Hand-over after visiting the county drainage board

The board mows flood banks, ditches and road embankments. Two of its people have slipped on wet slopes with walk-behind machines. It will tender for a remote-controlled tracked slope mower with an 800 mm cut, so that the operator can stand on level ground. Other counties buy from the same framework, and I expect 300 machines a year.

What they asked for:

- Mow banks of up to 45 degrees in every direction: across, nose down and nose up.
- Travel at 3 km/h or more on slopes up to 20 degrees.
- Set the cutting height from the handset, at least from 30 to 150 mm.
- Fit their trailers: at most 1,400 mm long, 1,500 wide and 750 high. The ramps are rated for a 350 kg machine.
- Not rut wet banks: average ground pressure of 15 kPa at most.
- Work 90 minutes between stops for energy. There is no mains supply on the banks; the vans carry petrol.
- Keep blade tip speed within the 96.5 m/s of ISO 5395.
- Stop and hold on the slope if the radio fails or the stop button is pressed.
- Survive a 3 g jolt off a kerb, and hidden stones and stumps, without losing the day.
- Live outdoors in rain, dust and wet clippings.

Bids are scored on price and on upkeep. The board's own fitters do the repairs, so wearing parts must come out with ordinary tools, and standard items must be obtainable from more than one dealer. This is a middle-priced machine: neither the cheapest import nor a premium one.

Our works cuts, folds, machines, welds and paints metal. We have regular suppliers for castings, forgings, plastic and rubber mouldings, heat treatment, plating, electronics and wiring.

---

**What the bank asks of the drive**

I budget 280 kg for the machine, but size the drive for 315 kg in case the weldments come out heavy. With a rolling resistance of 0.2, climbing 45 degrees takes 315 × 9.81 × 0.707 × 1.2 = 2.6 kN. The other cases are a 3 g jolt, a blade hitting a stone, and standing on the brakes on a 45 degree slope.

The cutter sets the layout. A deck ahead of the tracks would give about 864 + 1,216 = 2,080 mm of length, against 1,400 allowed. So the deck goes between the tracks. It is 828 mm wide, with 71 mm free on each side and then a 180 mm track, which makes 1,330 mm over the tracks. The contact length is three roller pitches of 246, or 738 mm. At 315 kg the pressure is 3,090 N / (2 × 0.738 × 0.18 m²) = 11.6 kPa. A 130 mm track would give 16 kPa and fail.

For energy I compare batteries with petrol. Ninety minutes at 6.5 kW (28 N m at 2,200 rpm) is 9.7 kWh. Sealed lead batteries hold 768 Wh in 19 kg, so that would be 240 kg of them. Petrol it is. Hydraulic track drive would need pressure hoses to follow a moving engine or a moving deck. I choose a petrol-electric drive instead: the engine turns the blades directly and a belt-driven generator feeds electric track motors.

Each track has a bought 24 V, 1.5 kW brushless gearmotor with a 35:1 reduction, giving 142 N m at 86 rpm. The track's cords run at a radius of 94 + 9 = 103 mm, so the climb needs 2.6 kN / 2 × 0.103 = 135 N m, and the speed is 3.3 km/h. At the 200 N m peak, the 30 mm shaft sees 38 MPa in torsion and its key about 120 MPa on the flank. The motor's 12 N m spring brake holds 12 × 35 = 420 N m at the sprocket; standing at 45 degrees asks 113. Two motors at rated load draw 144 A. The generator gives 90 A, and two 12 V, 32 Ah batteries may add 60.

**Tracks that a fitter can open**

The rubber track is a standard 180 × 72 with 37 links. Its nine-tooth sprocket is wear steel, with 35 mm gaps for the track's 32 mm steel bridges. The rollers are pairs of 150 mm cups that straddle the guide horns; the idler is a 20 mm disc that runs between them. Cups are needed at 4,800 a year and are spun from 3 mm S355 over a former, which avoids a press tool.

The eight rollers and two idlers use the same sealed 20 × 47 bearing. An axle clamps the inner rings and a spacer solid between the plates, and one seat in each hub is 0.5 mm deeper, so the clamp force doesn't load the balls. The idler fork stands on a square tube that slides in a guide, and an M16 screw moves it. It backs off 40 mm to change a track.

The rollers hang in a folded 5 mm channel, 126 mm wide. Legs and gussets carry it from a frame of 50 × 50 × 3 S235 tube. Saw, laser, press brake and welding suit 300 machines a year; the shapes therefore stay flat, folded or straight.

**An engine that rides on the deck**

With the engine on the frame, a belt or sliding shaft would have to follow 160 mm of deck travel, and the engine would sit at least 109 mm higher on a machine that must not tip. I bolt it to the deck. The price is that the lift carries 81 kg.

The deck hangs from equal front and rear cranks, so it stays level from a 20 to a 180 mm cut. A bar joins the front cranks across the machine, and a flat tie bar on each side drives the rear ones. Two actuators push the front cranks. At full height the load arm is 215 mm and the actuator's lever 79 mm: 795 N × 215 / 79 / 2 = 1.1 kN each, against 3 kN rated. A 3 g jolt makes that 3.2 kN, and the self-locking screws hold 6 kN. The crank plates are 6 mm thick, because the link bushes leave no room for more. The front ones are S355. The rear ones would come near its yield in twist in a 3 g jolt, so they are S700MC, which yields at 700 MPa against 355. Their pivots run in greased bronze bushes, which can be replaced.

A rigid blade would pass every stone's shock to the crankshaft. I use a 10 mm S355 carrier with two blades that swing back. Each pulls about 0.236 kg × 0.342 m × (236 rad/s)² = 4.5 kN at 2,250 rpm, the most that the governor allows, so the blades swing on hardened bushes. Both edges are ground, so a worn blade can be turned over.

The deck is 4 mm on top with 3 mm walls. A rubber skirt closes the nose, with a steel strip behind it so that its hem can't be pushed into the blades.

**Petrol, current and water**

The tank holds 746 × 56.5 × 171 mm = 7.2 litres. It is wide, so it has an outlet at each end. Both feed a tee 125 mm below the floor, and the engine's pulse pump draws petrol from there. Across 45 degrees, 1.6 litres stay behind.

The control box sits behind the tank, and the batteries on a tray behind that. The fuel hose and engine leads lie in an S on the deck and pay out as it drops. Motor cables fall straight from glands above the motors. The actuators' leads run down in conduit. The stop button cuts the contactor, earths the ignition and removes the drivers' enable signal, so the brakes close even while the generator coasts. Loss of radio does the same.

**Building and mending it**

The frame is welded and coated first. Bushes, wheels, gearmotors, sprockets and tracks follow. Engine, generator and cutter go onto the deck on the bench; the cranks are pinned to the rails, and the deck is raised and hung on them. Tie bars, actuators, box, tank, batteries and the box cover come last.

Two nuts free the batteries, and six screws free the box cover, whose leads have enough slack to lift it clear. Each blade comes off with one M12 bolt and its lock nut. Engine, generator, motors, actuators, bearings and belt are bought.

**What I can promise the board**

- *45 degrees in every direction: missed nose up.* Batteries, box and sprockets stand behind the last roller. I estimate tipping at 42 degrees nose up with the deck high and the tank full, so the controller refuses to climb beyond 30. Steeper banks are mown across or nose down, where I estimate tipping at 63 and 59 degrees. Those figures, the grip, and the engine's lubrication at 45 degrees are to be tested. The last rollers must move back on longer tracks, within the 180 mm that the trailer leaves; how far, and where the batteries then go, has to be worked out.
- *3 km/h: met going ahead*, at 3.3, as 20 degrees ask 84 of each motor's 142 N m and 86 of the generator's 90 A; *missed* when backing down more than 15 degrees, where the controller allows 1 km/h. The longer tracks should allow 3 there too, which has to be worked out.
- *Cutting height: met*, 20 to 180 mm from the handset, where 30 to 150 was asked.
- *Trailer: met*, about 1,220 × 1,330 × 641 mm over the filler cap, within 1,400 × 1,500 × 750.
- *350 kg: to be tested* on the scales; the budget is 280, and 315 would still pass.
- *Ground pressure: met*, at 11.6 kPa of the 15 allowed, even with 315 kg.
- *90 minutes: to be tested.* At 6.5 kW and an assumed 350 g/kWh the engine burns 3.1 l/h, so the 5.6 litres usable at 45 degrees last 108 minutes.
- *Tip speed: met*, at 95.0 m/s at most against the limit of 96.5. With the blades straight out, a radius of 400 mm at 2,300 rpm would give 96.3 m/s. But a blade that lags by 16 degrees carries its corner out to 290 + 113 = 403 mm, the farthest it can reach, and that would be 97.1 m/s. So the governor is set to 2,200 rpm, within 50, and each machine is checked with a rev counter: 0.403 m × 235.6 rad/s = 95.0 m/s.
- *Stop and hold: met for brake torque*; holding on wet grass is to be tested. *Missed for the blades*: they have no clutch or brake and coast for an estimated 10 s, so people must keep away until they stand still. A bought blade clutch with a brake must stop them within the time in ISO 5395; room for it on the crankshaft has to be worked out.
- *3 g: met for the actuators*; the rear cranks, which take the most twist, the whole machine and stone strikes are to be tested.
- *Rain: to be tested.* The box cover is sealed, but open cooling vents in the box's sides would let in water, dust and clippings. So a hood is welded over each vent. It is open only below, where a frame squeezes a foam filter on all four sides; a fitter pulls it out by hand to rinse it. The cooling through the filters is to be tested too, and I forbid pressure washing.
- *Upkeep: met* for blades and batteries, which spanners and keys free. The wheel bearings are a light press fit, and the belt comes out only after carrier, cutter hub and guard; those jobs and the track change are to be tested with a fitter. Bearings, belt and track are standard sizes, but supply from more than one dealer isn't shown yet: two must be named for each standard item before release.
- *Middle price: not costed.* Bought items and works hours have to be priced before the tender.

The longer tracks, with a new place for the batteries, and the blade clutch are not in the model that follows; both changes must be made before release.

design.py (build123d, millimetres) builds the pieces and their assembly, and ends with product, the parts list, where each made piece names the folder of its shop programs. Its other words: bodies: what moves as one, the first standing still; joins: how the copies of a body hold; joints: a tree, each at 0 in the pose drawn; loops: pins that close a linkage; couples: gears, screws, belts and cables; cables: drawn only; order: each copy with the way it comes from, and how far; show: about six seconds of the product at work; yearly: how many are made in a year; spec: the ratings, loads, sizes and flows of such a product; drives: what moves each axis; tools: tool points with their payload. Part 1 of 4:

FILE: design.py
"""Remote-controlled tracked slope mower, 800 mm cut. The nose points to -y, the left side is +x."""

from math import acos, asin, atan2, cos, degrees, dist, hypot, pi, radians, sin, sqrt, tan

from build123d import *


SIDES = (1, -1)  # left, right

# ---- Frame
TUBE, TUBE_WALL, TUBE_CORNER = 50, 3, 5
RAIL_X, FRAME_Z = 380, 375
FRAME_TOP, FRAME_BOTTOM = FRAME_Z + TUBE / 2, FRAME_Z - TUBE / 2
RAIL_OUT, RAIL_IN = RAIL_X + TUBE / 2, RAIL_X - TUBE / 2
NOSE_Y, NOSE_CHAMFER, NOSE_MITRE = -455, 85, 22.5
RAIL_FRONT, RAIL_REAR = NOSE_Y + NOSE_CHAMFER, 525
NOSE_HOLES_X, SPARE_HOLE = (-243, -142, 142, 243), 12
SPARE_HOLES_Y = (-240, -195)
REAR_BEAM_Y, BOX_BOLTS_X, BEAM_SLEEVE, BEAM_SLEEVE_HOLE = 452, (-220, -110, 110, 220), 14, 14.2
RAIL_BOLT_X, RAIL_BOLT_Y = 375, 503  # a second row of bolts, through the rails' ends, keeps box and tank from rocking
BOX_BOLTS = [(x, REAR_BEAM_Y) for x in BOX_BOLTS_X] + [(s * RAIL_BOLT_X, RAIL_BOLT_Y) for s in SIDES]
LEG_WIDTH, LEG_LEAN, LEG_TOP_Z, LEGS_Y = 40, 31, 355, (-350, -10)
LEG_LENGTH, LEG_HEAD, LEG_MITRES, LEG_DRAIN_AT = 238, 21, (34, 52), 249  # as sawn; its axis leaves the rail's side at LEG_HEAD
DRAIN = 5  # vents and drains hollow pieces
GUSSET_T, GUSSETS_Y = 6, (256, 344)

# ---- Running gear
TRACK_X, TRACK_WIDTH, TRACK_LINKS = 575, 180, 37
CARCASS, TRACK_EDGE, TRACK_SHOULDER, TREAD_GROOVE = 18, 9, 58, (24, 2.5)
LUG_HEIGHT, LUG_ROOT, LUG_CROWN, LUG_SLOPE = 17, 2, 72, 50
SIPE, SIPES_X = 1, range(24, 70, 8)  # fine grooves along each lug's crown
CORD = 9  # depth of the steel cords under the running face
HORN_IN, HORN_OUT, HORN_HEIGHT, HORN_TAPER = 13, 24, 20, 2
CORE_LENGTH, POCKET_WIDTH, POCKET_DEPTH = 32, 20, 14  # the teeth drive on the cores' bridges
LUG_OUTLINE = ((10.5, -20), (10.5, 25), (32, 25), (44, 13), (89, 32), (89, -6), (42, -32))
ROLLER_R, ROLLER_PITCH, ROLLER_SINK = 75, 246, 0.5  # the rollers sink into the rubber
ROLLER_Z = ROLLER_R - ROLLER_SINK + CARCASS + LUG_HEIGHT
ROLLERS_Y = [(i - 1.5) * ROLLER_PITCH for i in range(4)]
CUP_T, CUP_DEPTH, CUP_CORNER, CUP_OFFSET = 3, 22, 12, 29
IDLER_Y, IDLER_Z, IDLER_R, IDLER_T = -467, 237, 105, 20
SPROCKET_Y, SPROCKET_Z, SPROCKET_R, SPROCKET_T = 468, 268, 94, 15
TEETH, TOOTH_HEIGHT, TOOTH_ROOT, TOOTH_TIP = 9, 13, 30, 16  # 35 between the roots, for bridges of 32
SPROCKET_HOLES, SPROCKET_HOLE, SPROCKET_HOLE_R = 6, 30, 60
TOP_ROLLER_Y, TOP_ROLLER_R, TOP_ROLLER_RIM, TOP_SLEEVE = 0, 35, 22, 14
BEAM_WIDTH, BEAM_T, BEAM_TOP, BEAM_FRONT, BEAM_REAR = 126, 5, 203, -375, 398
BEAM_IN, BEAM_OUT = TRACK_X - BEAM_WIDTH / 2, TRACK_X + BEAM_WIDTH / 2
BEAM_LOBE, BEAM_ARCH_R, BEAM_ARCH_Z = 28, 170, 105
BEAM_NOTCH, IDLER_NOTCH, SPROCKET_NOTCH = 32, 48, 36  # the idler backs off 40 for a change of track
BEARING_BORE, BEARING_D, BEARING_W, BEARING_RING, BEARING_RING_W = 20, 47, 14, 28.6, 17.75  # 204KRR: its inner ring stands out on both sides
BEARING_PROUD = (BEARING_RING_W - BEARING_W) / 2
BEARING_PRESS, BEARING_FLOAT = 0.02, 0.5  # N7; the second bearing stops on the spacer, short of its shoulder, so that the axle loads no balls
AXLE_SHANK, AXLE_HOLE, AXLE_LENGTH, AXLE_THREAD, AXLE_HEAD_D, AXLE_HEAD_T = 19.96, 20.5, 154, 32, 32, 12  # M20
AXLE_SOCKET, PIN_SOCKET = (12, 7), (5, 6)  # flats and depth: a key holds each axle and pin against its lock nut
SPACER_D, SPACER_BORE, SPACER_PILOT_D, SPACER_PILOT_W = 28, 20.5, 38, 4  # the pilot keeps it within 1 of the axis until the axle is in
HUB_BORE, ROLLER_HUB_D, IDLER_HUB_D = 40, 60, 100
ROLLER_HUB_W = BEAM_WIDTH - 2 * BEAM_T - 2 * BEARING_PROUD  # beam and fork are made 0.5 to 1.5 wide, and the axles draw them home
FORK_GAP, FORK_T, FORK_BACK_Y, FORK_BOTTOM, FORK_TOP, FORK_NOSE = 64, 8, -337, 206, 300, 26
IDLER_HUB_W = FORK_GAP - 2 * BEARING_PROUD
IDLER_HEAD_D, IDLER_HEAD_T, IDLER_THREAD = 36, 5, 29
GUIDE_WALL, GUIDE_FRONT, GUIDE_REAR, GUIDE_Z = 4.7, -245, -25, BEAM_TOP + TUBE / 2  # 0.6 of play round the slider
SLIDER, SLIDER_REAR, SLIDER_HOLE_Y, PLUG_T = 40, -85, -298, 16
ANCHOR_FRONT, ANCHOR_REAR, ANCHOR_T = 15, 65, 8
TENSION_ROD, TENSION_END_Y = 180, 55  # M16
TOP_CHEEK_T = 5
WELD_PLAY = 0.3  # holes that take a piece to be welded in

# ---- Track drive
MOTOR_PLATE_T, MOTOR_PLATE_R, GEAR_PILOT, GEAR_BOLT_R = 8, 80, 80, 60
GEAR_FACE = BEAM_IN - MOTOR_PLATE_T
GEAR_FLANGE_D, GEAR_FLANGE_T, GEAR_D, GEAR_LENGTH, GEAR_RATIO = 150, 16, 130, 104, 35
MOTOR_D, MOTOR_LENGTH, BRAKE_D, BRAKE_LENGTH = 130, 125, 105, 35
DRIVE_SHAFT, DRIVE_KEY = 30, (8, 7, 45)
SPROCKET_HUB_D, SPROCKET_HUB_IN, SPROCKET_HUB_W = 60, 543, 64
END_WASHER_D, END_WASHER_T, END_WASHER_HOLE = 44, 8, 11.5

# ---- Lift
PIVOTS_Y = (-282, 100)
CRANK_T, CRANK_GAP, CRANK_LEAN, CRANK_BOSS = 6, 55, 28, 22
CRANK_OUT, CRANK_IN = RAIL_X + CRANK_GAP / 2, RAIL_X - CRANK_GAP / 2 - CRANK_T
BAR_RADIUS, EYE_RADIUS, TIE_RADIUS = 127, 95, 58
BAR_D, BAR_WALL, BAR_LENGTH, BRIDGE_D = 22, 2.5, 832, 20
ARM_KNEE, ARM_TIP, ARM_EYE = (80, -42), (208, -70), 16
BOSS_D, PIVOT_BORE, PIVOT_PIN, PIVOT_BUSH_D, PIVOT_BUSH_L = 30, 16, 15.92, 20, 16
PIN_HEAD_T, PIVOT_HEAD_D, PIVOT_THREAD, PIVOT_RELIEF = 2.5, 28, 20, (3, 10)  # M12 x 1.5
LINK_BORE, LINK_BUSH_D, LINK_FLANGE_D, LINK_FLANGE = 14, 18, 24, 3
LINK_PIN, LINK_HEAD_D, LINK_HEAD_T = 13.85, 20, 1.5  # a sleeve on an M8 bolt
END_PLAY, LINK_PLAY = 0.5, 1  # each side: on one welded piece, and from one weldment to the next
BUSH_PRESS = 0.04  # H7/s6
LINK_GAP = LINK_FLANGE + LINK_PLAY
PIVOT_FLANGE = (CRANK_GAP - TUBE) / 2 - END_PLAY
TIE_WIDTH, TIE_NOSE, TIE_HOLES = 30, -35, (-35, 102, 207, 307)
TIE_X = CRANK_OUT + CRANK_T + LINK_GAP
EYE_BORE, EYE_PIN, EYE_HEAD_D, EYE_SPACER_D, CLIP_GROOVE = 10, 9.9, 18, 16, 8
ROD_D, TAIL_W, TAIL_LUG_T, ACTUATOR_Y = 28, 20, 5, 10
ACTUATOR_TUBE_D, ACTUATOR_TUBE, ACTUATOR_OFFSET = 40, (128, 224), 20
CUT_NOW, CUT_LOW, CUT_HIGH = 155, 20, 180

# ---- Deck and cutter
DECK_TOP, DECK_T, DECK_WALL, DECK_BOTTOM = 261, 4, 3, 146
DECK_UNDER = DECK_TOP - DECK_T
DECK_HALF, DECK_NOSE_Y, DECK_NOSE_R = 414, -420, 650
DECK_ARC_Y = DECK_NOSE_Y + DECK_NOSE_R
DECK_CORNER_Y = DECK_ARC_Y - sqrt(DECK_NOSE_R**2 - DECK_HALF**2)
DECK_KNEE_Y, DECK_TAIL_Y, DECK_TAIL_HALF = 250, 444, 185
RIM_HEIGHT, RIM_ANGLE, SKIRT_ANGLE, SKIRT_T, STRIP_T, STRIP_HEIGHT = 30, 39, 38.5, 4, 2, 75
SKIRT_BOLT_Z, SKIRT_TOP = 243, 255
SKIRT_BOLT_ANGLES = (-36.5, -30.8, -22, -13.2, -4.4, 4.4, 13.2, 22, 30.8, 36.5)
SKIRT_TABS, SKIRT_TAB_DROP, SKIRT_SLIT = ((-340, -242), (15, 111)), 8, (4, 60)
DECK_RIB_Y, DECK_RIB_T = -90, 5  # under the front hangers
ENGINE_Y, SEAT_T, SEAT_SIZE, ENGINE_BOLTS = 30, 5, (280, 260), (220, 190)
ENGINE_Z = DECK_TOP + SEAT_T
GENERATOR_Y, GENERATOR_EARS, GENERATOR_FOOT, GENERATOR_SLIDE = 282, 112, 10, 40  # slid right back, with the deck high, it stays 28 from the box
CRANKSHAFT, CRANK_KEY, CRANK_END_Z = 25.4, (6.35, 6.35, 56), 186  # 1 inch PTO, 7/16-20 UNF end thread
GENERATOR_SHAFT, GENERATOR_KEY = 15, (5, 5, 16)
PULLEY_Z, PULLEY_W, ENGINE_PULLEY_D, GENERATOR_PULLEY_D = 226, 22, 124, 71
GROOVE_TOP, GROOVE_DEPTH, GROOVE_ANGLE, BELT_DEPTH = 9.7, 11, 18, 8  # ISO 4183 SPZ
GUARD_T, GUARD_HALF, GUARD_FLANGE, GUARD_Z, GUARD_Y = 2, 72, 96, 200, (-45, 355)
GUARD_STUDS = [(s * 86, y) for s in SIDES for y in (-30, 155, 340)]
CLIP_X, CLIP_Y, CLIP_FOOT, HOSE_D, LOOM_D = 180, 195, 20, 12, 22  # P-clips for the fuel hose and the engine's leads
BLADE_PIVOT_R, BLADE_T, BLADE_W, BLADE_BEVEL, BLADE_PLAY = 290, 5, 64, 30, 0.5  # the corners of the tips cut 800 across
BLADE_REACH, BLADE_EYE, BLADE_BORE, BLADE_FLANGE_D, BLADE_FLANGE_T, BLADE_BUSH_ROOT = 108.5, 23, 26, 36, 3.5, 0.5
BLADE_BOLT, BLADE_BOLT_HOLE, SUNK_HEAD = 40, 12.2, 26.9  # ISO 10642 M12: the head lies flush in the bush, 5 above the walls' hem
CARRIER_T, CARRIER_BOLT_R = 10, 35
CARRIER_Z = CUT_NOW + BLADE_T + BLADE_PLAY
CUTTER_NECK_D, CUTTER_FLANGE_D, CUTTER_FLANGE_T, CUTTER_PILOT_D, CUTTER_PILOT_L = 50, 98, 14, 45, 9
SHROUD_Z, SHROUD_HEIGHT, DIPSTICK_LENGTH, BREATHER_TOP = 174, 114, 212, 287  # above the engine's mounting face
CRANK_WASHER_Z, CRANK_BOLT = CARRIER_Z + CARRIER_T - CUTTER_PILOT_L - END_WASHER_T, 57

# ---- Control box, tank and batteries
BOX_T, BOX_HALF, BOX_FRONT, BOX_TOP = 1.5, 424, 415, 603
BOX_REAR, BOX_RIDGE_Y, BOX_EAVE_Z, BOX_LIP = RAIL_REAR, 466, 515, 28
COVER_POST, COVER_BEND, COVER_SCREW_IN, LEDGE = 5, 6, 13, 14
SEAL_W, SEAL_T = 8, 4.8  # the posts leave it a gap of 3.5, which squeezes it 27%
BOX_DRAINS = [(s * 300, 495) for s in SIDES]
SIDE_T, SIDE_FRONT, SIDE_PROUD, VENT, VENT_SLOTS = 2, 393, 3, (468, 497), 16
FAN, FAN_DEPTH, FAN_PITCH = 70, 25, 61.5
VENT_HOOD, HOOD_DROP, FILTER_H = (81, 29.5), 60, 18  # width and depth inside: past its sill, the hood's mouth is as large as the vent's slots
COVER_SCREWS_X = (-380, 0, 380), (-150, 0, 150)  # top, rear
SOCKET = (435, 583)
TANK_HALF, TANK_FRONT, TANK_BOTTOM, TANK_TOP, TANK_T, TANK_BEND, TANK_BACK_T = 373, 355, 432, 606, 1.5, 3, 2
TANK_BOLTS = [(s * 388, z) for s in SIDES for z in (455, 585)]
DIAMONDS_X, DIAMOND_PITCH, DIAMOND_Z, DIAMOND = 198, 82, 511, 53
RIB, RIB_RISE, RIB_CORNER, RIB_GAP = 5, 1.5, 0.5, 2.5
FILLER, FILLER_D, FILLER_BORE, FILLER_SPIGOT, FILLER_H = (334, 387), 40, 30, 34, 22
OUTLETS, OUTLET_D, OUTLET_SPIGOT, OUTLET_H = [(s * 340, 387) for s in SIDES], 20, 15, 12
# Across a slope the lower outlet keeps the tee flooded, 125 under the tank's floor, until 0.4 of the 7.2 litres are left at 30 degrees, and 1.6 at 45
TEE_Z, TEE, TEE_LUG, TEE_BOLT_Z, TEE_BRACKET = 308, 16, 5, 332, (30, 60, 3)
TAP_WASHER, TAP_BODY, TAP_THREAD, BARB_D, BARB_L = (14, 10.2, 1), 22, 11, 7, 16  # DIN 7603; barbs for 6 mm hose
BATTERY, BATTERY_X, BATTERY_LID, BATTERY_PLAY = (267, 77, 170), 321, 48, 0.5
TRAY_T, TRAY_HALF, TRAY_Z, TRAY_LIP, BATTERY_STOP = 3, 462, 320, 30, 60
BATTERY_Y = RAIL_REAR + TRAY_T + BATTERY_PLAY + BATTERY[1] / 2
TRAY_REAR = 2 * BATTERY_Y - RAIL_REAR
CLAMP, CLAMP_HALF, CLAMP_RODS_X, CLAMP_Y, CLAMP_ROD = (30, 20, 2), 380, 170, BATTERY_Y - 12, 220

# ---- Electrics
PLATE_T, PLATE_Y, PLATE_HALF, PLATE_Z = 3, 425, 375, (430, 585)
PLATE_POSTS = [(x, z) for x in (-360, 0, 360) for z in (440, 572)]
FOOT_T, TERMINAL_H = 3, 6
DRIVER, CONTACTOR, CHOPPER, FUSE_BOX = (170, 95, 36, 3), (76, 50, 46, 3), (110, 75, 32, 3), (200, 38, 27, 10)  # length, width, height, terminals
RECEIVER, TILT_SENSOR = (70, 30, 18, 2), (56, 28, 18, 1)
MAIN_FUSE, MAIN_FUSE_Y = (120, 36, 30, 2), BATTERY_Y + 10  # on the tray, between the batteries, where a hand reaches its key
RESISTOR, RESISTOR_Y = (300, 60, 45), BATTERY_Y + 8  # in the open air under the tray
RESISTOR_POST, RESISTOR_FOOT, RESISTOR_SLOT = 20, 17, 7  # two posts keep its heat from tray, isolator and batteries, and its slotted feet let it grow
RESISTOR_Z = TRAY_Z - RESISTOR_POST
DRIVERS_AT, MOTOR_PLUG, MOTOR_PLUG_Z = ((260, 480), (-260, 480)), 28, 452
CONTACTOR_AT, CHOPPER_AT, FUSE_BOX_AT, RECEIVER_AT, TILT_SENSOR_AT, BOARD_AT = (15, 472), (112, 472), (250, 552), (-260, 552), (-190, 563), (-97, 487)
BOARD, BOARD_T, BOARD_CORNER, BOARD_POST = (140, 110), 1.6, 2, 7
BOARD_HOLES = [(x, y) for x in (-65, 0, 65) for y in (-50, 50)]
BOARD_SOCKETS = {"lift supply": (-59, -42), "left actuator": (-40, -42), "right actuator": (-26, -42), "engine": (21, -43), "contactor": (38, -44), "fan": (51, -44), "supply": (-63, 16),
                 "stop": (-50, 47), "lamp": (-39, 47), "gauge": (-28, 47), "left driver": (-14, 47), "right driver": (14, 47), "receiver": (40, 47), "tilt": (60, 37)}
PANEL_HOLE = 22.3  # IEC 60947-5-1, 22 mm
PANEL_X = {"Stop button": 0, "Main switch": 70, "Breaker": 135, "Lamp": -70, "Gauge": -135}
ANTENNA_X = -230
BATTERY_GLAND_X, RESISTOR_GLAND_X, STARTER_GLAND_X, EARTH_GLAND_X, ENGINE_GLAND_X, FLOOR_GLANDS_Y = 137, 78, -78, -25, 25, 502
FLOOR_GLANDS_X = [BATTERY_GLAND_X, -BATTERY_GLAND_X, RESISTOR_GLAND_X, STARTER_GLAND_X, EARTH_GLAND_X]
MOTOR_CABLE, MOTOR_GLAND_Y = 17, 497  # M25 glands, each under its driver's plug
GROMMET_HOLE, GROMMET_Z = 18, 341  # the battery leads pass the tray's wall
CABLE_BEND = 3.1  # diameters
FRONT_GLAND, LEAD_D, LEAD_X, TIES_Y = (407, 552), 6, 360, (60, 308)  # the actuators' leads
CONDUIT_D, CONDUIT_PITCH, CONDUIT_SEAT, CONDUIT_Y, CONDUIT_END_Z = 13, 4, 10, 370, 450

# ---- Standard fasteners, by thread
HEXAGON = {4: 7, 6: 10, 8: 13, 10: 16, 11.11: 15.9, 12: 18, 16: 24, 20: 30}
BOLT_HEAD = {6: 4, 8: 5.3, 10: 6.4, 11.11: 7.1}
NUT_HEIGHT = {4: 3.2, 6: 5.2, 8: 6.8, 10: 8.4, 12: 10.8, 16: 14.8, 20: 18}
LOCK_NUT_HEIGHT = {4: 5, 6: 7, 8: 9.2, 10: 11.4, 12: 14.4, 16: 19.6, 20: 24}
WASHER = {8: (16, 8.4, 1.6), 10: (20, 10.5, 2), 12: (24, 13, 2.5), 16: (30, 17, 3)}  # ISO 7089
LOCK_WASHER = {6: (10.8, 6.5, 1.8), 8: (13.5, 8.7, 2.5), 10: (16.6, 10.7, 2.5)}  # DIN 25201
PAN_HEAD = {3: (5.6, 2.4), 4: (8, 3.1), 5: (9.5, 3.7)}
CLINCH = (8.7, 11, 4)  # M6: shank, body, height
STANDOFF = {3: 4.2, 4: 7.1, 5: 7.1}
CLEAR = {3: 3.4, 4: 4.5, 5: 5.5, 6: 6.6, 8: 9, 10: 11, 12: 13, 16: 17.5}

BASE = (Align.CENTER, Align.CENTER, Align.MIN)
HANG = (Align.CENTER, Align.CENTER, Align.MAX)


# ======================================================================== Outlines

def polar(radius, angle, centre=(0, 0)):
    return centre[0] + radius * cos(radians(angle)), centre[1] + radius * sin(radians(angle))


def wraps(circles):
    """Where a band laid anticlockwise round circles (x, y, r) meets and leaves each, as angles. A negative r lies outside it."""
    leave = [degrees(atan2(b[1] - a[1], b[0] - a[0]) - acos((a[2] - b[2]) / dist(a[:2], b[:2]))) for a, b in zip(circles, circles[1:] + circles[:1])]
    return [(on, on + ((off - on) % 360 if c[2] >= 0 else -((on - off) % 360))) for c, on, off in zip(circles, leave[-1:] + leave[:-1], leave)]


def band(circles, plane=Plane.XY):
    """The face inside that band."""
    turns = wraps(circles)
    with BuildSketch(plane) as sketch:
        with BuildLine():
            for i, (c, (on, off)) in enumerate(zip(circles, turns)):
                after = (i + 1) % len(circles)
                if c[2]:
                    ThreePointArc(*(polar(c[2], a, c) for a in (on, (on + off) / 2, off)))
                Line(polar(c[2], off, c), polar(circles[after][2], turns[after][0], circles[after]))
        make_face()
    return sketch.sketch


def outline(points, plane=Plane.XY, corner=0):
    """A polygon, with rounded corners if asked."""
    turning = sum(a[0] * b[1] - a[1] * b[0] for a, b in zip(points, [*points[1:], points[0]]))
    with BuildSketch(plane) as sketch:
        Polygon(*(points if turning > 0 else points[::-1]), align=None)
        if corner:
            fillet(sketch.vertices(), corner)
    return sketch.sketch


def bent(points, thickness, radius, plane):
    """The section of a bent sheet whose middle runs through points; radius is the inner one."""
    with BuildSketch(plane) as sketch:
        with BuildLine():
            FilletPolyline(*points, radius=radius + thickness / 2)
        trace(line_width=thickness)
    return sketch.sketch


def turned(profile):
    """A solid of revolution about z from its half section (r, z)."""
    with BuildPart() as piece:
        revolve(outline(profile, Plane.XZ), Axis.Z)
    return piece.part


def chamfered(r_in, r_out, z0, z1, c=0.5):
    """Half section of a ring with its four edges broken."""
    return [(r_in + c, z0), (r_out - c, z0), (r_out, z0 + c), (r_out, z1 - c), (r_out - c, z1), (r_in + c, z1), (r_in, z1 - c), (r_in, z0 + c)]


def leaning(radius):
    """A point on the cranks' upper arm, from the pivot."""
    return polar(radius, 90 + CRANK_LEAN)


def sawn_tube(width, height, wall, length, start=0, end=0):
    """Rectangular tube along x from 0; start and end are mitres."""
    with BuildPart() as tube:
        with BuildSketch(Plane.YZ.offset(-width)):
            RectangleRounded(width, height, TUBE_CORNER)
            RectangleRounded(width - 2 * wall, height - 2 * wall, TUBE_CORNER - wall, mode=Mode.SUBTRACT)
        extrude(amount=length + 2 * width)
        split(bisect_by=Plane((0, 0, 0), z_dir=(1, -tan(radians(start)), 0)))
        split(bisect_by=Plane((length, 0, 0), z_dir=(-1, tan(radians(end)), 0)))
    return tube.part


def round_tube(outside, bore, length):
    with BuildPart() as tube:
        with BuildSketch():
            Circle(outside / 2)
            if bore:
                Circle(bore / 2, mode=Mode.SUBTRACT)
        extrude(amount=length)
    return tube.part


def keyway_top(shaft, key):
    """From the axis to the floor of a hub's keyway."""
    return round(shaft / 2 + 0.45 * key[1] + 0.1, 1)


def key_floor(shaft, key):
    """From the axis to the floor of a shaft's keyseat."""
    return shaft / 2 - 0.57 * key[1]


def keyway(shaft, key):
    return outline([(0, -key[0] / 2), (keyway_top(shaft, key), -key[0] / 2), (keyway_top(shaft, key), key[0] / 2), (0, key[0] / 2)], Plane.XY.offset(-20))


def keyseat(shaft, key, z):
    """The outline of a key in a shaft along z, on the +x side."""
    with BuildSketch(Plane((key_floor(shaft, key), 0, z), x_dir=(0, 0, 1), z_dir=(1, 0, 0))) as sketch:
        SlotOverall(key[2], key[0])
    return sketch.sketch


# ======================================================================== Frame

def make_side_rail():
    with BuildPart() as rail:
        add(sawn_tube(TUBE, TUBE, TUBE_WALL, RAIL_REAR - RAIL_FRONT, start=NOSE_MITRE))
        with BuildSketch(Plane.XZ):
            with Locations(*[(y - RAIL_FRONT, 0) for y in PIVOTS_Y]):
                Circle(BOSS_D / 2)
            with Locations(*[(y - RAIL_FRONT, 0) for y in SPARE_HOLES_Y]):
                Circle(SPARE_HOLE / 2)
        extrude(amount=TUBE, both=True, mode=Mode.SUBTRACT)
        with Locations((RAIL_BOLT_Y - RAIL_FRONT, RAIL_X - RAIL_BOLT_X, TUBE / 2)):
            Hole(BEAM_SLEEVE_HOLE / 2)
    return rail.part


CORNER_LENGTH, NOSE_HALF = NOSE_CHAMFER * sqrt(2), RAIL_X - NOSE_CHAMFER


def make_corner_tube():
    return sawn_tube(TUBE, TUBE, TUBE_WALL, CORNER_LENGTH, NOSE_MITRE, -NOSE_MITRE)


def make_front_beam():
    with BuildPart() as beam:
        add(sawn_tube(TUBE, TUBE, TUBE_WALL, 2 * NOSE_HALF, NOSE_MITRE, -NOSE_MITRE))
        with BuildSketch(Plane.XZ):
            with Locations(*[(NOSE_HALF + x, 0) for x in NOSE_HOLES_X]):
                Circle(SPARE_HOLE / 2)
        extrude(amount=TUBE, both=True, mode=Mode.SUBTRACT)
    return beam.part


def make_rear_beam():
    with BuildPart() as beam:
        add(sawn_tube(TUBE, TUBE, TUBE_WALL, 2 * RAIL_IN))
        with Locations(*[(RAIL_IN + x, 0, TUBE / 2) for x in BOX_BOLTS_X]):
            Hole(BEAM_SLEEVE_HOLE / 2)
        with Locations((RAIL_IN, 0, -TUBE / 2)):
            Hole(DRAIN / 2, 2 * TUBE_WALL)
    return beam.part


def make_beam_sleeve():  # keeps the box's bolts from crushing beam and rails
    return round_tube(BEAM_SLEEVE, CLEAR[8], TUBE)


def on_leg(x, z):
    """A point (x, z) of the frame, along and across the left leg."""
    along, aside = polar(hypot(x - RAIL_OUT, z - LEG_TOP_Z), LEG_LEAN - 90 - degrees(atan2(z - LEG_TOP_Z, x - RAIL_OUT)))
    return LEG_HEAD + along, aside


LEG_DRAIN = (LEG_DRAIN_AT, LEG_WIDTH / 2, 0)  # underneath, at its foot
LEG_NOTCHES = [(on_leg(RAIL_OUT, FRAME_BOTTOM), TUBE_CORNER, 90 + LEG_LEAN), (on_leg(BEAM_IN, BEAM_TOP), 2 * BEAM_T, LEG_LEAN - 90)]  # corner, its radius, and the way of its level side


def make_leg():
    """Each end is notched round a corner, the rail's and the track beam's, so that all four walls are welded."""
    with BuildPart() as leg:
        add(sawn_tube(LEG_WIDTH, TUBE, TUBE_WALL, LEG_LENGTH, *LEG_MITRES))
        with BuildSketch():
            for corner, radius, way in LEG_NOTCHES:
                with Locations(Location(corner, way)):
                    RectangleRounded(BEAM_WIDTH, BEAM_WIDTH, radius, align=Align.MIN)
        extrude(amount=TUBE, both=True, mode=Mode.SUBTRACT)
        with Locations(Plane(LEG_DRAIN, z_dir=(0, 1, 0))):
            Hole(DRAIN / 2, TUBE_WALL + 1)
    return leg.part


def make_gusset():
    """Stands on the track beam and carries the rail; drawn in (x, z)."""
    with BuildPart() as gusset:
        extrude(outline([(BEAM_OUT - 10, BEAM_TOP), (BEAM_OUT - 10, BEAM_TOP + 4), (RAIL_OUT, FRAME_BOTTOM + 14), (RAIL_OUT, FRAME_BOTTOM), (RAIL_IN + 10, FRAME_BOTTOM),
                         (RAIL_IN + 10, FRAME_BOTTOM - 14), (RAIL_OUT + 16, 300), (BEAM_IN - 6, BEAM_TOP)]), GUSSET_T)
    return gusset.part


def make_track_beam():
    """An upturned channel, scalloped between the roller axles."""
    half, flank = (BEAM_WIDTH - BEAM_T) / 2, BEAM_TOP - 3 * BEAM_T
    lobes = [(y, ROLLER_Z, BEAM_LOBE) for y in ROLLERS_Y]
    arches = [(y + ROLLER_PITCH / 2, BEAM_ARCH_Z - BEAM_ARCH_R, -BEAM_ARCH_R) for y in ROLLERS_Y[:-1]]
    hem = [c for pair in zip(lobes, arches) for c in pair] + lobes[-1:]
    side = [(BEAM_FRONT, BEAM_TOP + 1, 0), (BEAM_FRONT, flank, 0), *hem, (BEAM_REAR, flank, 0), (BEAM_REAR, BEAM_TOP + 1, 0)]
    with BuildPart() as beam:
        extrude(bent([(-half, 0), (-half, BEAM_TOP - BEAM_T / 2), (half, BEAM_TOP - BEAM_T / 2), (half, 0)], BEAM_T, BEAM_T, Plane.XZ), 2 * BEAM_REAR, both=True)
        extrude(band(side, Plane.YZ), BEAM_WIDTH, both=True, mode=Mode.INTERSECT)
        with BuildSketch(Plane.YZ):
            with Locations(*[(y, ROLLER_Z) for y in ROLLERS_Y]):
                Circle(AXLE_HOLE / 2)
        extrude(amount=BEAM_WIDTH, both=True, mode=Mode.SUBTRACT)
        with BuildSketch(Plane.XY.offset(BEAM_TOP)):  # notches for idler and sprocket
            for y, depth in ((BEAM_FRONT, IDLER_NOTCH), (BEAM_REAR, SPROCKET_NOTCH)):
                with Locations((0, y)):
                    RectangleRounded(BEAM_NOTCH, 2 * depth, 5)
        extrude(amount=-BEAM_T, mode=Mode.SUBTRACT)
    return beam.part


def make_motor_plate():
    front = GUSSETS_Y[1] + GUSSET_T - SPROCKET_Y
    with BuildPart() as plate:
        extrude(band([(0, 0, MOTOR_PLATE_R), (front, 22, 0), (front, -122, 0), (BEAM_REAR - SPROCKET_Y + 10, -122, 0)]), MOTOR_PLATE_T)
        Hole(GEAR_PILOT / 2 + 0.2)
        with PolarLocations(GEAR_BOLT_R, 4, 45):
            Hole(CLEAR[10] / 2)
    return plate.part


def make_guide_tube():
    return sawn_tube(TUBE, TUBE, GUIDE_WALL, GUIDE_REAR - GUIDE_FRONT)


def make_anchor_tube():
    return sawn_tube(TUBE, TUBE, GUIDE_WALL, ANCHOR_REAR - ANCHOR_FRONT)


def make_anchor_plate():
    with BuildPart() as plate:
        with BuildSketch():
            RectangleRounded(TUBE, TUBE, TUBE_CORNER)
            Circle(CLEAR[16] / 2, mode=Mode.SUBTRACT)
        extrude(amount=ANCHOR_T)
    return plate.part


TRACK_WHEELS = [(SPROCKET_Y, SPROCKET_Z, SPROCKET_R), (IDLER_Y, IDLER_Z, IDLER_R), *[(y, ROLLER_Z, ROLLER_R - ROLLER_SINK) for y in (ROLLERS_Y[0], ROLLERS_Y[-1])]]
TOOTH_PHASE, TOP_RUN = wraps(TRACK_WHEELS)[0]
TOP_ROLLER_Z = SPROCKET_Z + (SPROCKET_R - TOP_ROLLER_R + ROLLER_SINK - (TOP_ROLLER_Y - SPROCKET_Y) * cos(radians(TOP_RUN))) / sin(radians(TOP_RUN))


def make_top_roller_cheek():
    front, rear, foot = ANCHOR_FRONT - TOP_ROLLER_Y, ANCHOR_REAR - TOP_ROLLER_Y, GUIDE_Z + 5 - TOP_ROLLER_Z
    with BuildPart() as cheek:
        extrude(band([(0, 0, 15), (front + 3, foot, 3), (rear - 8, foot, 3), (rear - 18, -40, 10)]), TOP_CHEEK_T)
        Hole(CLEAR[10] / 2)
    return cheek.part


ACTUATOR_Z = FRAME_Z + leaning(EYE_RADIUS)[1]
ROD_EYE_Y = PIVOTS_Y[0] + leaning(EYE_RADIUS)[0]


def make_actuator_lug():
    foot = FRAME_TOP - ACTUATOR_Z
    with BuildPart() as lug:
        extrude(band([(0, 0, 14), (-16, foot, 0), (40, foot, 0)]), TAIL_LUG_T)
        Hole(EYE_BORE / 2)
    return lug.part


PIVOT_BOSS = chamfered(PIVOT_BUSH_D / 2, BOSS_D / 2 - 0.05, 0, TUBE)


def make_pivot_boss():
    return turned(PIVOT_BOSS)


def make_battery_tray():
    mid = TRAY_T / 2
    with BuildPart() as tray:
        extrude(bent([(RAIL_REAR + mid, FRAME_TOP), (RAIL_REAR + mid, TRAY_Z - mid), (TRAY_REAR - mid, TRAY_Z - mid), (TRAY_REAR - mid, TRAY_Z + TRAY_LIP)], TRAY_T, TRAY_T, Plane.YZ), TRAY_HALF, both=True)
        with Locations(*[(s * CLAMP_RODS_X, CLAMP_Y, TRAY_Z) for s in SIDES]):
            Hole(CLEAR[8] / 2)
        with Locations(*[(*at, TRAY_Z) for at in TRAY_STUDS]):
            Hole(4 / 2)
        with Locations(*[(*at, TRAY_Z) for at in TRAY_POSTS]):
            Hole(STANDOFF[4] / 2)
        with Locations(*GROMMETS):
            Hole(GROMMET_HOLE / 2, 2 * TRAY_T)
    return tray.part


def make_battery_stop():
    with BuildPart() as stop:
        extrude(band([(-BATTERY_STOP / 2, 0, 0), (BATTERY_STOP / 2, 0, 0), (BATTERY_STOP / 2 - 5, TRAY_LIP - 5, 5), (5 - BATTERY_STOP / 2, TRAY_LIP - 5, 5)]), TRAY_T)
    return stop.part


# ======================================================================== Running gear

def track_stations(shift=0):
    """Planes on the track's running face, one a link, z outward; the first lies on a sprocket tooth."""
    runs, turns = [], wraps(TRACK_WHEELS)
    for i, (c, (on, off)) in enumerate(zip(TRACK_WHEELS, turns)):
        after = TRACK_WHEELS[(i + 1) % len(TRACK_WHEELS)]
        runs += [(radians(off - on) * (c[2] + CORD), c, on, True), (dist(polar(c[2], off, c), polar(after[2], off, after)), c, off, False)]
    pitch, planes = sum(run[0] for run in runs) / TRACK_LINKS, []
    for link in range(TRACK_LINKS):
        way = (link + shift) * pitch
        for length, c, angle, curved in runs:
            if way <= length:
                break
            way -= length
        angle += degrees(way / (c[2] + CORD)) * curved
        y, z = polar(0 if curved else way, angle + 90, polar(c[2], angle, c))
        planes.append(Plane((0, y, z), x_dir=(1, 0, 0), z_dir=(0, *polar(1, angle))))
    return planes


def track_lug(side):
    with BuildPart() as lug:
        extrude(outline([(side * x, y) for x, y in LUG_OUTLINE], Plane.XY.offset(LUG_ROOT)), CARCASS + LUG_HEIGHT - LUG_ROOT, taper=12)
        split(bisect_by=Plane((side * LUG_CROWN, 0, CARCASS + LUG_HEIGHT), z_dir=(side * sin(radians(LUG_SLOPE)), 0, cos(radians(LUG_SLOPE)))), keep=Keep.BOTTOM)
        with BuildSketch(Plane.XZ):
            with Locations(*[(side * x, CARCASS + LUG_HEIGHT) for x in SIPES_X]):
                RegularPolygon(SIPE, 3, rotation=-90)
        extrude(amount=LUG_CROWN, both=True, mode=Mode.SUBTRACT)
    return lug.part


def track_core():
    """A steel core: its bridge, which keeps its length round the wheels, and its two guide horns."""
    horn = HORN_OUT - HORN_IN
    with BuildPart() as core:
        for s in SIDES:
            for z, width, length in ((2, horn, 26), (-HORN_HEIGHT, horn - 2 * HORN_TAPER, 12)):
                with BuildSketch(Plane((s * (HORN_IN + HORN_OUT) / 2, 0, z))):
                    Rectangle(width, length)
            loft()
        Box(POCKET_WIDTH, CORE_LENGTH, CARCASS + 1, align=BASE)
    return core.part


def make_track():
    loop = lambda thickness, x=0: band([(y, z, r + thickness) for y, z, r in TRACK_WHEELS], Plane.YZ.offset(x))
    with BuildPart() as track:
        extrude(loop(CARCASS - TREAD_GROOVE[1]), TREAD_GROOVE[0] / 2, both=True)
        for s in SIDES:  # each half of the carcass thins toward its edge
            loft([loop(CARCASS, s * TREAD_GROOVE[0] / 2), loop(CARCASS, s * TRACK_SHOULDER), loop(TRACK_EDGE, s * TRACK_WIDTH / 2)], ruled=True)
        extrude(loop(0), TRACK_WIDTH, both=True, mode=Mode.SUBTRACT)
        extrude(loop(POCKET_DEPTH), POCKET_WIDTH / 2, both=True, mode=Mode.SUBTRACT)
        with Locations(*track_stations(0.5)):
            add(track_core())
        for side, shift in zip(SIDES, (0.25, 0.75)):
            with Locations(*track_stations(shift)):
                add(track_lug(side))
        split(bisect_by=Plane.XY)  # the ground flattens the lugs that roll onto it
    return track.part


def wheel_hub(outside, width, stock=0):
    """Half section of a hub with a bearing seat at each end, the lower one deeper; stock is what is left in the seats until it is welded."""
    seat, end = (BEARING_D - BEARING_PRESS) / 2, width / 2
    half = lambda depth: [(HUB_BORE / 2, end - depth), (seat - stock, end - depth), (seat - stock, end - 0.5 - stock), (seat + 0.5, end), (outside / 2 - 1, end), (outside / 2, end - 1)]
    return half(BEARING_W) + [(r, -z) for r, z in half(BEARING_W + BEARING_FLOAT)[::-1]]


def make_roller_hub():
    return turned(wheel_hub(ROLLER_HUB_D, ROLLER_HUB_W))


def make_idler_hub():
    return turned(wheel_hub(IDLER_HUB_D, IDLER_HUB_W))


def make_roller_cup():
    mid = CUP_T / 2
    with BuildPart() as cup:
        revolve(bent([((ROLLER_HUB_D + WELD_PLAY) / 2, mid), (ROLLER_R - mid, mid), (ROLLER_R - mid, CUP_DEPTH)], CUP_T, CUP_CORNER - CUP_T, Plane.XZ), Axis.Z)
    return cup.part


def spacer(hub_width):
    """Half section of the tube between a wheel's inner rings."""
    end, pilot = hub_width / 2 - BEARING_W - BEARING_PROUD, SPACER_PILOT_W / 2
    half = [(SPACER_BORE / 2, end - 0.8), (SPACER_BORE / 2 + 0.8, end), (SPACER_D / 2 - 0.3, end), (SPACER_D / 2, end - 0.3), (SPACER_D / 2, pilot),
            (SPACER_PILOT_D / 2 - 0.5, pilot), (SPACER_PILOT_D / 2, pilot - 0.5)]
    return half + [(r, -z) for r, z in half[::-1]]


def make_roller_spacer():
    return turned(spacer(ROLLER_HUB_W))


def make_idler_spacer():
    return turned(spacer(IDLER_HUB_W))


def make_inner_ring():
    return turned(chamfered(BEARING_BORE / 2, BEARING_RING / 2, -BEARING_PROUD, BEARING_W + BEARING_PROUD, 1))


def make_idler_disc():
    return round_tube(2 * IDLER_R, IDLER_HUB_D + WELD_PLAY, IDLER_T)


def headed_pin(head_d, head_t, shank_d, shank_l, thread_d, thread_l, relief=None):
    """Half section of a pin with a flat round head on z = 0 and a threaded end; relief is the undercut's width and diameter."""
    end, r = -shank_l - thread_l, thread_d / 2
    neck = [(r, -shank_l - relief[0]), (relief[1] / 2, -shank_l - relief[0]), (relief[1] / 2, -shank_l)] if relief else [(r, -shank_l)]
    return [(0, end), (r - 1.5, end), (r, end + 1.5), *neck,
            (shank_d / 2 - 0.3, -shank_l), (shank_d / 2, 0.3 - shank_l), (shank_d / 2, 0), (head_d / 2, 0), (head_d / 2, head_t - 0.8), (head_d / 2 - 0.8, head_t), (0, head_t)]


IDLER_SHANK = FORK_GAP + 2 * FORK_T - 3
IDLER_AXLE = headed_pin(IDLER_HEAD_D, IDLER_HEAD_T, AXLE_SHANK, IDLER_SHANK, 16, IDLER_THREAD)


def socket_hole(socket):
    """How deep a hexagon socket is drilled, to the drill's point."""
    return socket[1] + 1 + 0.3 * socket[0]


def socketed(section, socket, z, way):
    """A turned pin with a hexagon socket in its end face at z, which looks up (way 1) or down (-1)."""
    flats, depth = socket
    with BuildPart() as pin:
        revolve(outline(section, Plane.XZ), Axis.Z)
        revolve(outline([(0, z), (flats / 2, z), (flats / 2, z - way * (depth + 1)), (0, z - way * socket_hole(socket))], Plane.XZ), Axis.Z, mode=Mode.SUBTRACT)
        with BuildSketch(Plane.XY.offset(z)):
            RegularPolygon(flats / 2 + 0.02, 6, major_radius=False)
        extrude(amount=-way * depth, mode=Mode.SUBTRACT)
    return pin.part


def make_idler_axle():
    return socketed(IDLER_AXLE, PIN_SOCKET, -IDLER_SHANK - IDLER_THREAD, -1)


ROLLER_AXLE = [(0, -AXLE_LENGTH), (AXLE_SHANK / 2 - 1.8, -AXLE_LENGTH), (AXLE_SHANK / 2, 1.8 - AXLE_LENGTH), (AXLE_SHANK / 2, 0), (AXLE_HEAD_D / 2, 0),
               (AXLE_HEAD_D / 2, AXLE_HEAD_T - 1), (AXLE_HEAD_D / 2 - 1, AXLE_HEAD_T), (0, AXLE_HEAD_T)]


def make_roller_axle():
    return socketed(ROLLER_AXLE, AXLE_SOCKET, AXLE_HEAD_T, 1)


def make_fork_cheek():
    back, low = FORK_BACK_Y - FORK_T - IDLER_Y, FORK_BOTTOM - IDLER_Z
    with BuildPart() as cheek:
        extrude(band([(back, low, 0), (back, FORK_TOP - IDLER_Z, 0), (8 - FORK_NOSE, 20, 8), (8 - FORK_NOSE, low + 8, 8)]), FORK_T)
        Hole(AXLE_HOLE / 2)
    return cheek.part


def make_fork_back():
    with BuildPart() as back:
        with BuildSketch():
            Rectangle(FORK_GAP + 2 * FORK_T, FORK_TOP - FORK_BOTTOM, align=(Align.CENTER, Align.MIN))
        extrude(amount=FORK_T)
    return back.part


def make_slider_tube():
    with BuildPart() as tube:
        add(sawn_tube(SLIDER, SLIDER, TUBE_WALL, SLIDER_REAR - FORK_BACK_Y))
        with BuildSketch(Plane.XZ):
            with Locations((SLIDER_HOLE_Y - FORK_BACK_Y, 0)):
                Circle(CLEAR[8] / 2)
        extrude(amount=SLIDER, both=True, mode=Mode.SUBTRACT)
    return tube.part


def make_slider_plug():
    with BuildPart() as plug:
        with BuildSketch():
            RectangleRounded(SLIDER - 2, SLIDER - 2, TUBE_CORNER - 1)
        extrude(amount=PLUG_T)
        Hole(16 / 2)  # M16
    return plug.part


def make_sprocket():
    root = sqrt(SPROCKET_R**2 - (TOOTH_ROOT / 2) ** 2)
    tip = SPROCKET_R + TOOTH_HEIGHT
    with BuildPart() as sprocket:
        with BuildSketch() as face:
            Circle(SPROCKET_R)
            with PolarLocations(0, TEETH):
                Polygon((root - 5, -TOOTH_ROOT / 2), (root, -TOOTH_ROOT / 2), (root + 8, 3 - TOOTH_ROOT / 2), (tip, -TOOTH_TIP / 2), (tip, TOOTH_TIP / 2), (root + 8, TOOTH_ROOT / 2 - 3),
                        (root, TOOTH_ROOT / 2), (root - 5, TOOTH_ROOT / 2), align=None)
            fillet([v for v in face.vertices() if hypot(v.X, v.Y) > SPROCKET_R + 2], 5)
            Circle((SPROCKET_HUB_D + WELD_PLAY) / 2, mode=Mode.SUBTRACT)
            with PolarLocations(SPROCKET_HOLE_R, SPROCKET_HOLES):
                Circle(SPROCKET_HOLE / 2, mode=Mode.SUBTRACT)
        extrude(amount=SPROCKET_T)
    return sprocket.part


SPROCKET_HUB = chamfered(DRIVE_SHAFT / 2, SPROCKET_HUB_D / 2, 0, SPROCKET_HUB_W, 0.8)


def make_sprocket_hub():
    with BuildPart() as hub:
        revolve(outline(SPROCKET_HUB, Plane.XZ), Axis.Z)
        extrude(keyway(DRIVE_SHAFT, DRIVE_KEY), 100, mode=Mode.SUBTRACT)  # DIN 6885
    return hub.part


def make_end_washer():
    return round_tube(END_WASHER_D, END_WASHER_HOLE, END_WASHER_T)


def make_top_roller():
    hub = TUBE / 2 - 0.5
    with BuildPart() as roller:
        Cylinder(TOP_ROLLER_R, TOP_ROLLER_RIM)
        fillet(roller.edges().filter_by(GeomType.CIRCLE), 4)
        Cylinder(12, 2 * hub)
        Hole(TOP_SLEEVE / 2 + 0.1)
    return roller.part


TOP_ROLLER_SLEEVE = chamfered(10.2 / 2, TOP_SLEEVE / 2, 0, TUBE, 0.3)


def make_top_roller_sleeve():
    return turned(TOP_ROLLER_SLEEVE)


# ---- Gearmotor: z = 0 is its flange face, the output points to +z

SHAFT_SHOULDER = SPROCKET_HUB_IN - GEAR_FACE
SHAFT_END = SHAFT_SHOULDER + SPROCKET_HUB_W - 2
DRIVE_KEY_Z = SHAFT_SHOULDER + SPROCKET_HUB_W / 2
MOTOR_END = -GEAR_LENGTH - MOTOR_LENGTH


def make_gearbox():
    with BuildPart() as case:
        Cylinder(GEAR_D / 2, GEAR_LENGTH, align=HANG)
        Cylinder(GEAR_FLANGE_D / 2, GEAR_FLANGE_T, align=HANG)
        Cylinder(GEAR_PILOT / 2, MOTOR_PLATE_T + 10, align=BASE)
        chamfer(case.edges().sort_by(Axis.Z)[-1], 1)
        Hole(20.03)  # output bearings and lip seal
        with Locations((0, 0, -GEAR_LENGTH)):
            Cylinder(48, 64, align=BASE, mode=Mode.SUBTRACT)
        with PolarLocations(GEAR_BOLT_R, 4, 45):
            Cylinder(10 / 2, GEAR_FLANGE_T, align=HANG, mode=Mode.SUBTRACT)  # M10
    return case.part


def make_gearbox_output():
    """Planet carrier and output shaft."""
    with BuildPart() as shaft:
        revolve(outline([(0, -70), (10.5, -70), (10.5, -100), (46, -100), (46, -40.2), (20, -40.2), (20, SHAFT_SHOULDER), (DRIVE_SHAFT / 2 - 0.01, SHAFT_SHOULDER),
                         (DRIVE_SHAFT / 2 - 0.01, SHAFT_END - 1), (DRIVE_SHAFT / 2 - 1, SHAFT_END), (5, SHAFT_END), (5, SHAFT_END - 28), (0, SHAFT_END - 28)], Plane.XZ), Axis.Z)
        extrude(keyseat(DRIVE_SHAFT, DRIVE_KEY, DRIVE_KEY_Z), DRIVE_KEY[1], mode=Mode.SUBTRACT)
    return shaft.part


def make_motor_stator():
    with BuildPart() as stator:
        with Locations((0, 0, -GEAR_LENGTH)):
            Cylinder(MOTOR_D / 2, MOTOR_LENGTH, align=HANG)
        with Locations((0, 0, -GEAR_LENGTH - 12)):
            Cylinder(36, MOTOR_LENGTH - 24, align=HANG, mode=Mode.SUBTRACT)
        Hole(10.03)  # rotor bearings
    return stator.part


def make_motor_rotor():
    """Magnet rotor with the sun gear's shaft."""
    return turned([(0, MOTOR_END - 30), (10, MOTOR_END - 30), (10, MOTOR_END + 12.2), (35.5, MOTOR_END + 12.2), (35.5, -GEAR_LENGTH - 12.2), (10, -GEAR_LENGTH - 12.2), (10, -71), (0, -71)])


def make_motor_brake():
    with BuildPart() as brake:
        with Locations((0, 0, MOTOR_END)):
            Cylinder(BRAKE_D / 2, BRAKE_LENGTH, align=HANG)
        fillet(brake.edges().sort_by(Axis.Z)[0], 6)
        with Locations((0, 0, MOTOR_END)):
            Cylinder(10.5, 32, align=HANG, mode=Mode.SUBTRACT)
    return brake.part


# ======================================================================== Lift; crank plates are drawn in (y, z) about their pivot

def lower_arm():
    with BuildSketch() as arm:
        add(band([(0, 0, CRANK_BOSS), (*ARM_KNEE, CRANK_BOSS)]))
        add(band([(*ARM_KNEE, CRANK_BOSS), (*ARM_TIP, ARM_EYE)]))
    return arm.sketch


def make_front_crank():
    with BuildPart() as crank:
        extrude(band([(0, 0, CRANK_BOSS), (0, TIE_RADIUS, 14), (*leaning(BAR_RADIUS), 17)]), CRANK_T)
        extrude(lower_arm(), CRANK_T)
        for place, d in (((0, 0), PIVOT_BORE), (ARM_TIP, LINK_BUSH_D), ((0, TIE_RADIUS), CLEAR[8]), (leaning(EYE_RADIUS), EYE_BORE), (leaning(BAR_RADIUS), BAR_D + WELD_PLAY)):
            with Locations(place):
                Hole(d / 2)
    return crank.part


def make_rear_arm():
    with BuildPart() as arm:
        extrude(band([(0, 0, CRANK_BOSS), (*leaning(TIE_RADIUS), 16)]), CRANK_T)
        extrude(lower_arm(), CRANK_T)
        Hole(PIVOT_BORE / 2)
        with Locations(ARM_TIP):
            Hole(LINK_BUSH_D / 2)
    return arm.part


def make_rear_lever():
    with BuildPart() as lever:
        extrude(band([(0, 0, CRANK_BOSS), (0, TIE_RADIUS, 14), (*leaning(TIE_RADIUS), 16)]), CRANK_T)
        Hole(PIVOT_BORE / 2)
        with Locations((0, TIE_RADIUS)):
            Hole(CLEAR[8] / 2)
    return lever.part


def make_crank_bridge():
    return round_tube(BRIDGE_D, 0, CRANK_GAP)


def make_cross_bar():
    return round_tube(BAR_D, BAR_D - 2 * BAR_WALL, BAR_LENGTH)


TIE_LENGTH = PIVOTS_Y[1] - PIVOTS_Y[0]


def make_tie_bar():
    with BuildPart() as bar:
        extrude(band([(TIE_NOSE, 0, TIE_WIDTH / 2), (TIE_LENGTH, 0, TIE_WIDTH / 2)]), CRANK_T)
        with Locations((0, 0), (TIE_LENGTH, 0)):
            Hole(LINK_BUSH_D / 2)
        with Locations(*[(y, 0) for y in TIE_HOLES]):
            Hole(CLEAR[8] / 2)
    return bar.part


def flanged_bush(bore, outside, length, flange_d, flange_t, sink=0.3):
    """Half section: the flange stands on z = 0, the barrel hangs below; sink is the depth of the countersink in the flange."""
    return [(bore / 2 + 0.3, -length), (outside / 2 - 0.4, -length), (outside / 2, 0.4 - length), (outside / 2, 0), (flange_d / 2, 0), (flange_d / 2, flange_t),
            (bore / 2 + sink, flange_t), (bore / 2, flange_t - sink), (bore / 2, 0.3 - length)]


PIVOT_BUSH = flanged_bush(PIVOT_BORE, PIVOT_BUSH_D + BUSH_PRESS, PIVOT_BUSH_L, PIVOT_HEAD_D, PIVOT_FLANGE)

LINK_BUSH = flanged_bush(LINK_BORE, LINK_BUSH_D + BUSH_PRESS, CRANK_T, LINK_FLANGE_D, LINK_FLANGE)
LINK_SLEEVE = flanged_bush(8.2, LINK_PIN, LINK_GAP + CRANK_T + LINK_PLAY, LINK_HEAD_D, LINK_HEAD_T)
BLADE_BUSH = flanged_bush(BLADE_BOLT_HOLE, BLADE_BORE - 0.3, BLADE_T + 2 * BLADE_PLAY, BLADE_FLANGE_D, BLADE_FLANGE_T, (SUNK_HEAD - BLADE_BOLT_HOLE) / 2)
CRANK_SPAN = CRANK_GAP + 2 * CRANK_T
TAIL_SPAN = TAIL_W + 2 * (TAIL_LUG_T + END_PLAY)
PIVOT_PIN_SECTION = headed_pin(PIVOT_HEAD_D, PIN_HEAD_T, PIVOT_PIN, CRANK_SPAN, 12, PIVOT_THREAD, PIVOT_RELIEF)


def make_pivot_bush():
    return turned(PIVOT_BUSH)


def make_link_bush():
    return turned(LINK_BUSH)


def make_link_sleeve():
    return turned(LINK_SLEEVE)


def make_pivot_pin():
    return socketed(PIVOT_PIN_SECTION, PIN_SOCKET, -CRANK_SPAN - PIVOT_THREAD, -1)


def clevis_pin(grip):
    """Half section of a pin with a groove for a DIN 6799 clip behind its grip."""
    r, groove = EYE_PIN / 2, -grip - END_PLAY
    return [(0, groove - 4), (r - 0.8, groove - 4), (r, groove - 3.2), (r, groove - 1.05), (CLIP_GROOVE / 2, groove - 1.05), (CLIP_GROOVE / 2, groove), (r, groove), (r, 0),
            (EYE_HEAD_D / 2, 0), (EYE_HEAD_D / 2, PIN_HEAD_T - 0.8), (EYE_HEAD_D / 2 - 0.8, PIN_HEAD_T), (0, PIN_HEAD_T)]


def make_eye_pin():
    return turned(clevis_pin(CRANK_SPAN))


def make_tail_pin():
    return turned(clevis_pin(TAIL_SPAN))


EYE_SPACER_L = (CRANK_GAP - ROD_D) / 2 - END_PLAY
EYE_SPACER = chamfered(10.2 / 2, EYE_SPACER_D / 2, 0, EYE_SPACER_L, 0.3)


def make_eye_spacer():
    return turned(EYE_SPACER)


# ---- Linear actuator: the origin is its tail eye, it pushes along +z, and its motor lies toward -x and +y

ACTUATOR_LENGTH = ACTUATOR_Y - ROD_EYE_Y


def make_actuator_housing():
    with BuildPart() as housing:
        with Locations((0, 13, 54)):
            Box(56, 70, 68)
        fillet(housing.edges(), 6)
        with BuildSketch(Plane((0, 13, 22))):  # the tail cover's flange
            RectangleRounded(59, 73, 7)
        extrude(amount=5)
        with BuildSketch(Plane((0, 13, 20))):  # and its screws
            with GridLocations(38, 52, 2, 2):
                Circle(3.5)
        extrude(amount=-2.5)
        extrude(band([(0, 0, 12), (0, 22, 12)], Plane.YZ), TAIL_W / 2, both=True)
        with Locations((0, 0, 80)):  # stepped collar
            Cylinder(ACTUATOR_TUBE_D / 2 + 2, ACTUATOR_TUBE[0] - 80, align=BASE)
            Cylinder(ACTUATOR_TUBE_D / 2 + 3.5, 26, align=BASE)
        with Locations((-24, ACTUATOR_OFFSET, 60)):
            Cylinder(25, 16, rotation=(0, 90, 0))
        Cylinder(EYE_BORE / 2, 2 * TAIL_W, rotation=(0, 90, 0), mode=Mode.SUBTRACT)
        with Locations((0, 0, 90)):
            Cylinder(ROD_D / 2 + 0.05, 40, align=BASE, mode=Mode.SUBTRACT)
    return housing.part


def make_actuator_tube():
    start, end = ACTUATOR_TUBE
    with BuildPart() as tube:
        with BuildSketch(Plane.XY.offset(start)):
            Circle(ACTUATOR_TUBE_D / 2)
            with Locations((0, 26)):
                RectangleRounded(16, 24, 2)  # rail of the limit switches
            Circle(ROD_D / 2 + 0.05, mode=Mode.SUBTRACT)
        extrude(amount=end - start)
    return tube.part


def make_actuator_wiper():
    """The nose cap, which also closes the switches' rail."""
    start = ACTUATOR_TUBE[1]
    with BuildPart() as wiper:
        add(turned(chamfered(ROD_D / 2 + 0.05, ACTUATOR_TUBE_D / 2 + 1, start, start + 8, 1)))
        with BuildSketch(Plane((0, 28, start))):
            RectangleRounded(17, 21, 2)
        extrude(amount=5)
    return wiper.part


def make_actuator_motor():
    with BuildPart() as motor:
        with BuildSketch(Plane.YZ.offset(-32)):
            with Locations((ACTUATOR_OFFSET, 60)):
                Circle(28)
        extrude(amount=-84)
        fillet(motor.edges().filter_by(GeomType.CIRCLE), 4)
        with Locations(Plane((-116, ACTUATOR_OFFSET, 60), z_dir=(-1, 0, 0))):  # end cap, with its rim, bearing boss and tie screws
            with Locations((0, 0, -5)):
                Cylinder(29, 4, align=HANG)
            Cylinder(9, 4, align=BASE)
            with PolarLocations(18, 2, 45):
                Cylinder(3.5, 2.5, align=BASE)
    return motor.part


def make_actuator_rod():
    with BuildPart() as rod:
        with Locations((0, 0, ACTUATOR_LENGTH + 13)):
            Cylinder(ROD_D / 2, ACTUATOR_LENGTH + 13 - 178, align=HANG)
        chamfer(rod.edges().filter_by(GeomType.CIRCLE), 1.5)
        with Locations((0, 0, ACTUATOR_LENGTH)):
            Cylinder(EYE_BORE / 2, 2 * ROD_D, rotation=(0, 90, 0), mode=Mode.SUBTRACT)
    return rod.part


# ======================================================================== Deck and cutter

ENGINE_HOLES = [(sx * ENGINE_BOLTS[0] / 2, sy * ENGINE_BOLTS[1] / 2) for sx in SIDES for sy in SIDES]
CLIP_STUDS = [(s * (CLIP_X + CLIP_FOOT), CLIP_Y) for s in SIDES]


def make_deck_top():
    with BuildPart() as top:
        with BuildSketch():
            with BuildLine():
                left = [(DECK_HALF, DECK_CORNER_Y), (DECK_HALF, DECK_KNEE_Y), (DECK_TAIL_HALF, DECK_TAIL_Y)]
                Polyline(*left, *[(-x, y) for x, y in left[::-1]])
                ThreePointArc((-DECK_HALF, DECK_CORNER_Y), (0, DECK_NOSE_Y), left[0])
            make_face()
            with Locations((0, ENGINE_Y)):
                Circle(30, mode=Mode.SUBTRACT)
                with Locations(*ENGINE_HOLES):
                    Circle(CLEAR[8] / 2, mode=Mode.SUBTRACT)
            for x, width in ((0, 26), (GENERATOR_EARS, CLEAR[10]), (-GENERATOR_EARS, CLEAR[10])):
                with Locations((x, GENERATOR_Y)):
                    SlotCenterToCenter(GENERATOR_SLIDE, width, rotation=90, mode=Mode.SUBTRACT)
            with Locations(*GUARD_STUDS, *CLIP_STUDS):
                Circle(6 / 2, mode=Mode.SUBTRACT)
        extrude(amount=DECK_T)
    return top.part


WALL_HEIGHT = DECK_UNDER - DECK_BOTTOM
WALL_TURN = degrees(atan2(DECK_HALF - DECK_TAIL_HALF, DECK_TAIL_Y - DECK_KNEE_Y))


def make_deck_wall():
    """Serves either side, turned over."""
    mid = DECK_WALL / 2
    knee = (DECK_HALF - mid, DECK_KNEE_Y - mid * tan(radians(WALL_TURN / 2)))
    run = dist((DECK_HALF, DECK_KNEE_Y), (DECK_TAIL_HALF, DECK_TAIL_Y)) - mid * tan(radians(WALL_TURN / 2)) - DECK_WALL * cos(radians(WALL_TURN))  # to the rear rim's corner
    tail = polar(run, 90 + WALL_TURN, knee)
    with BuildPart() as wall:
        extrude(bent([(DECK_HALF - mid, DECK_CORNER_Y), knee, tail], DECK_WALL, DECK_WALL, Plane.XY), WALL_HEIGHT / 2, both=True)
    return wall.part


def make_deck_rib():  # drawn in (x, z)
    half = DECK_HALF - DECK_WALL - WELD_PLAY
    with BuildPart() as rib:
        with BuildSketch():
            with Locations((0, DECK_UNDER)):
                Rectangle(2 * half, RIM_HEIGHT, align=(Align.CENTER, Align.MAX))
        extrude(amount=DECK_RIB_T)
    return rib.part
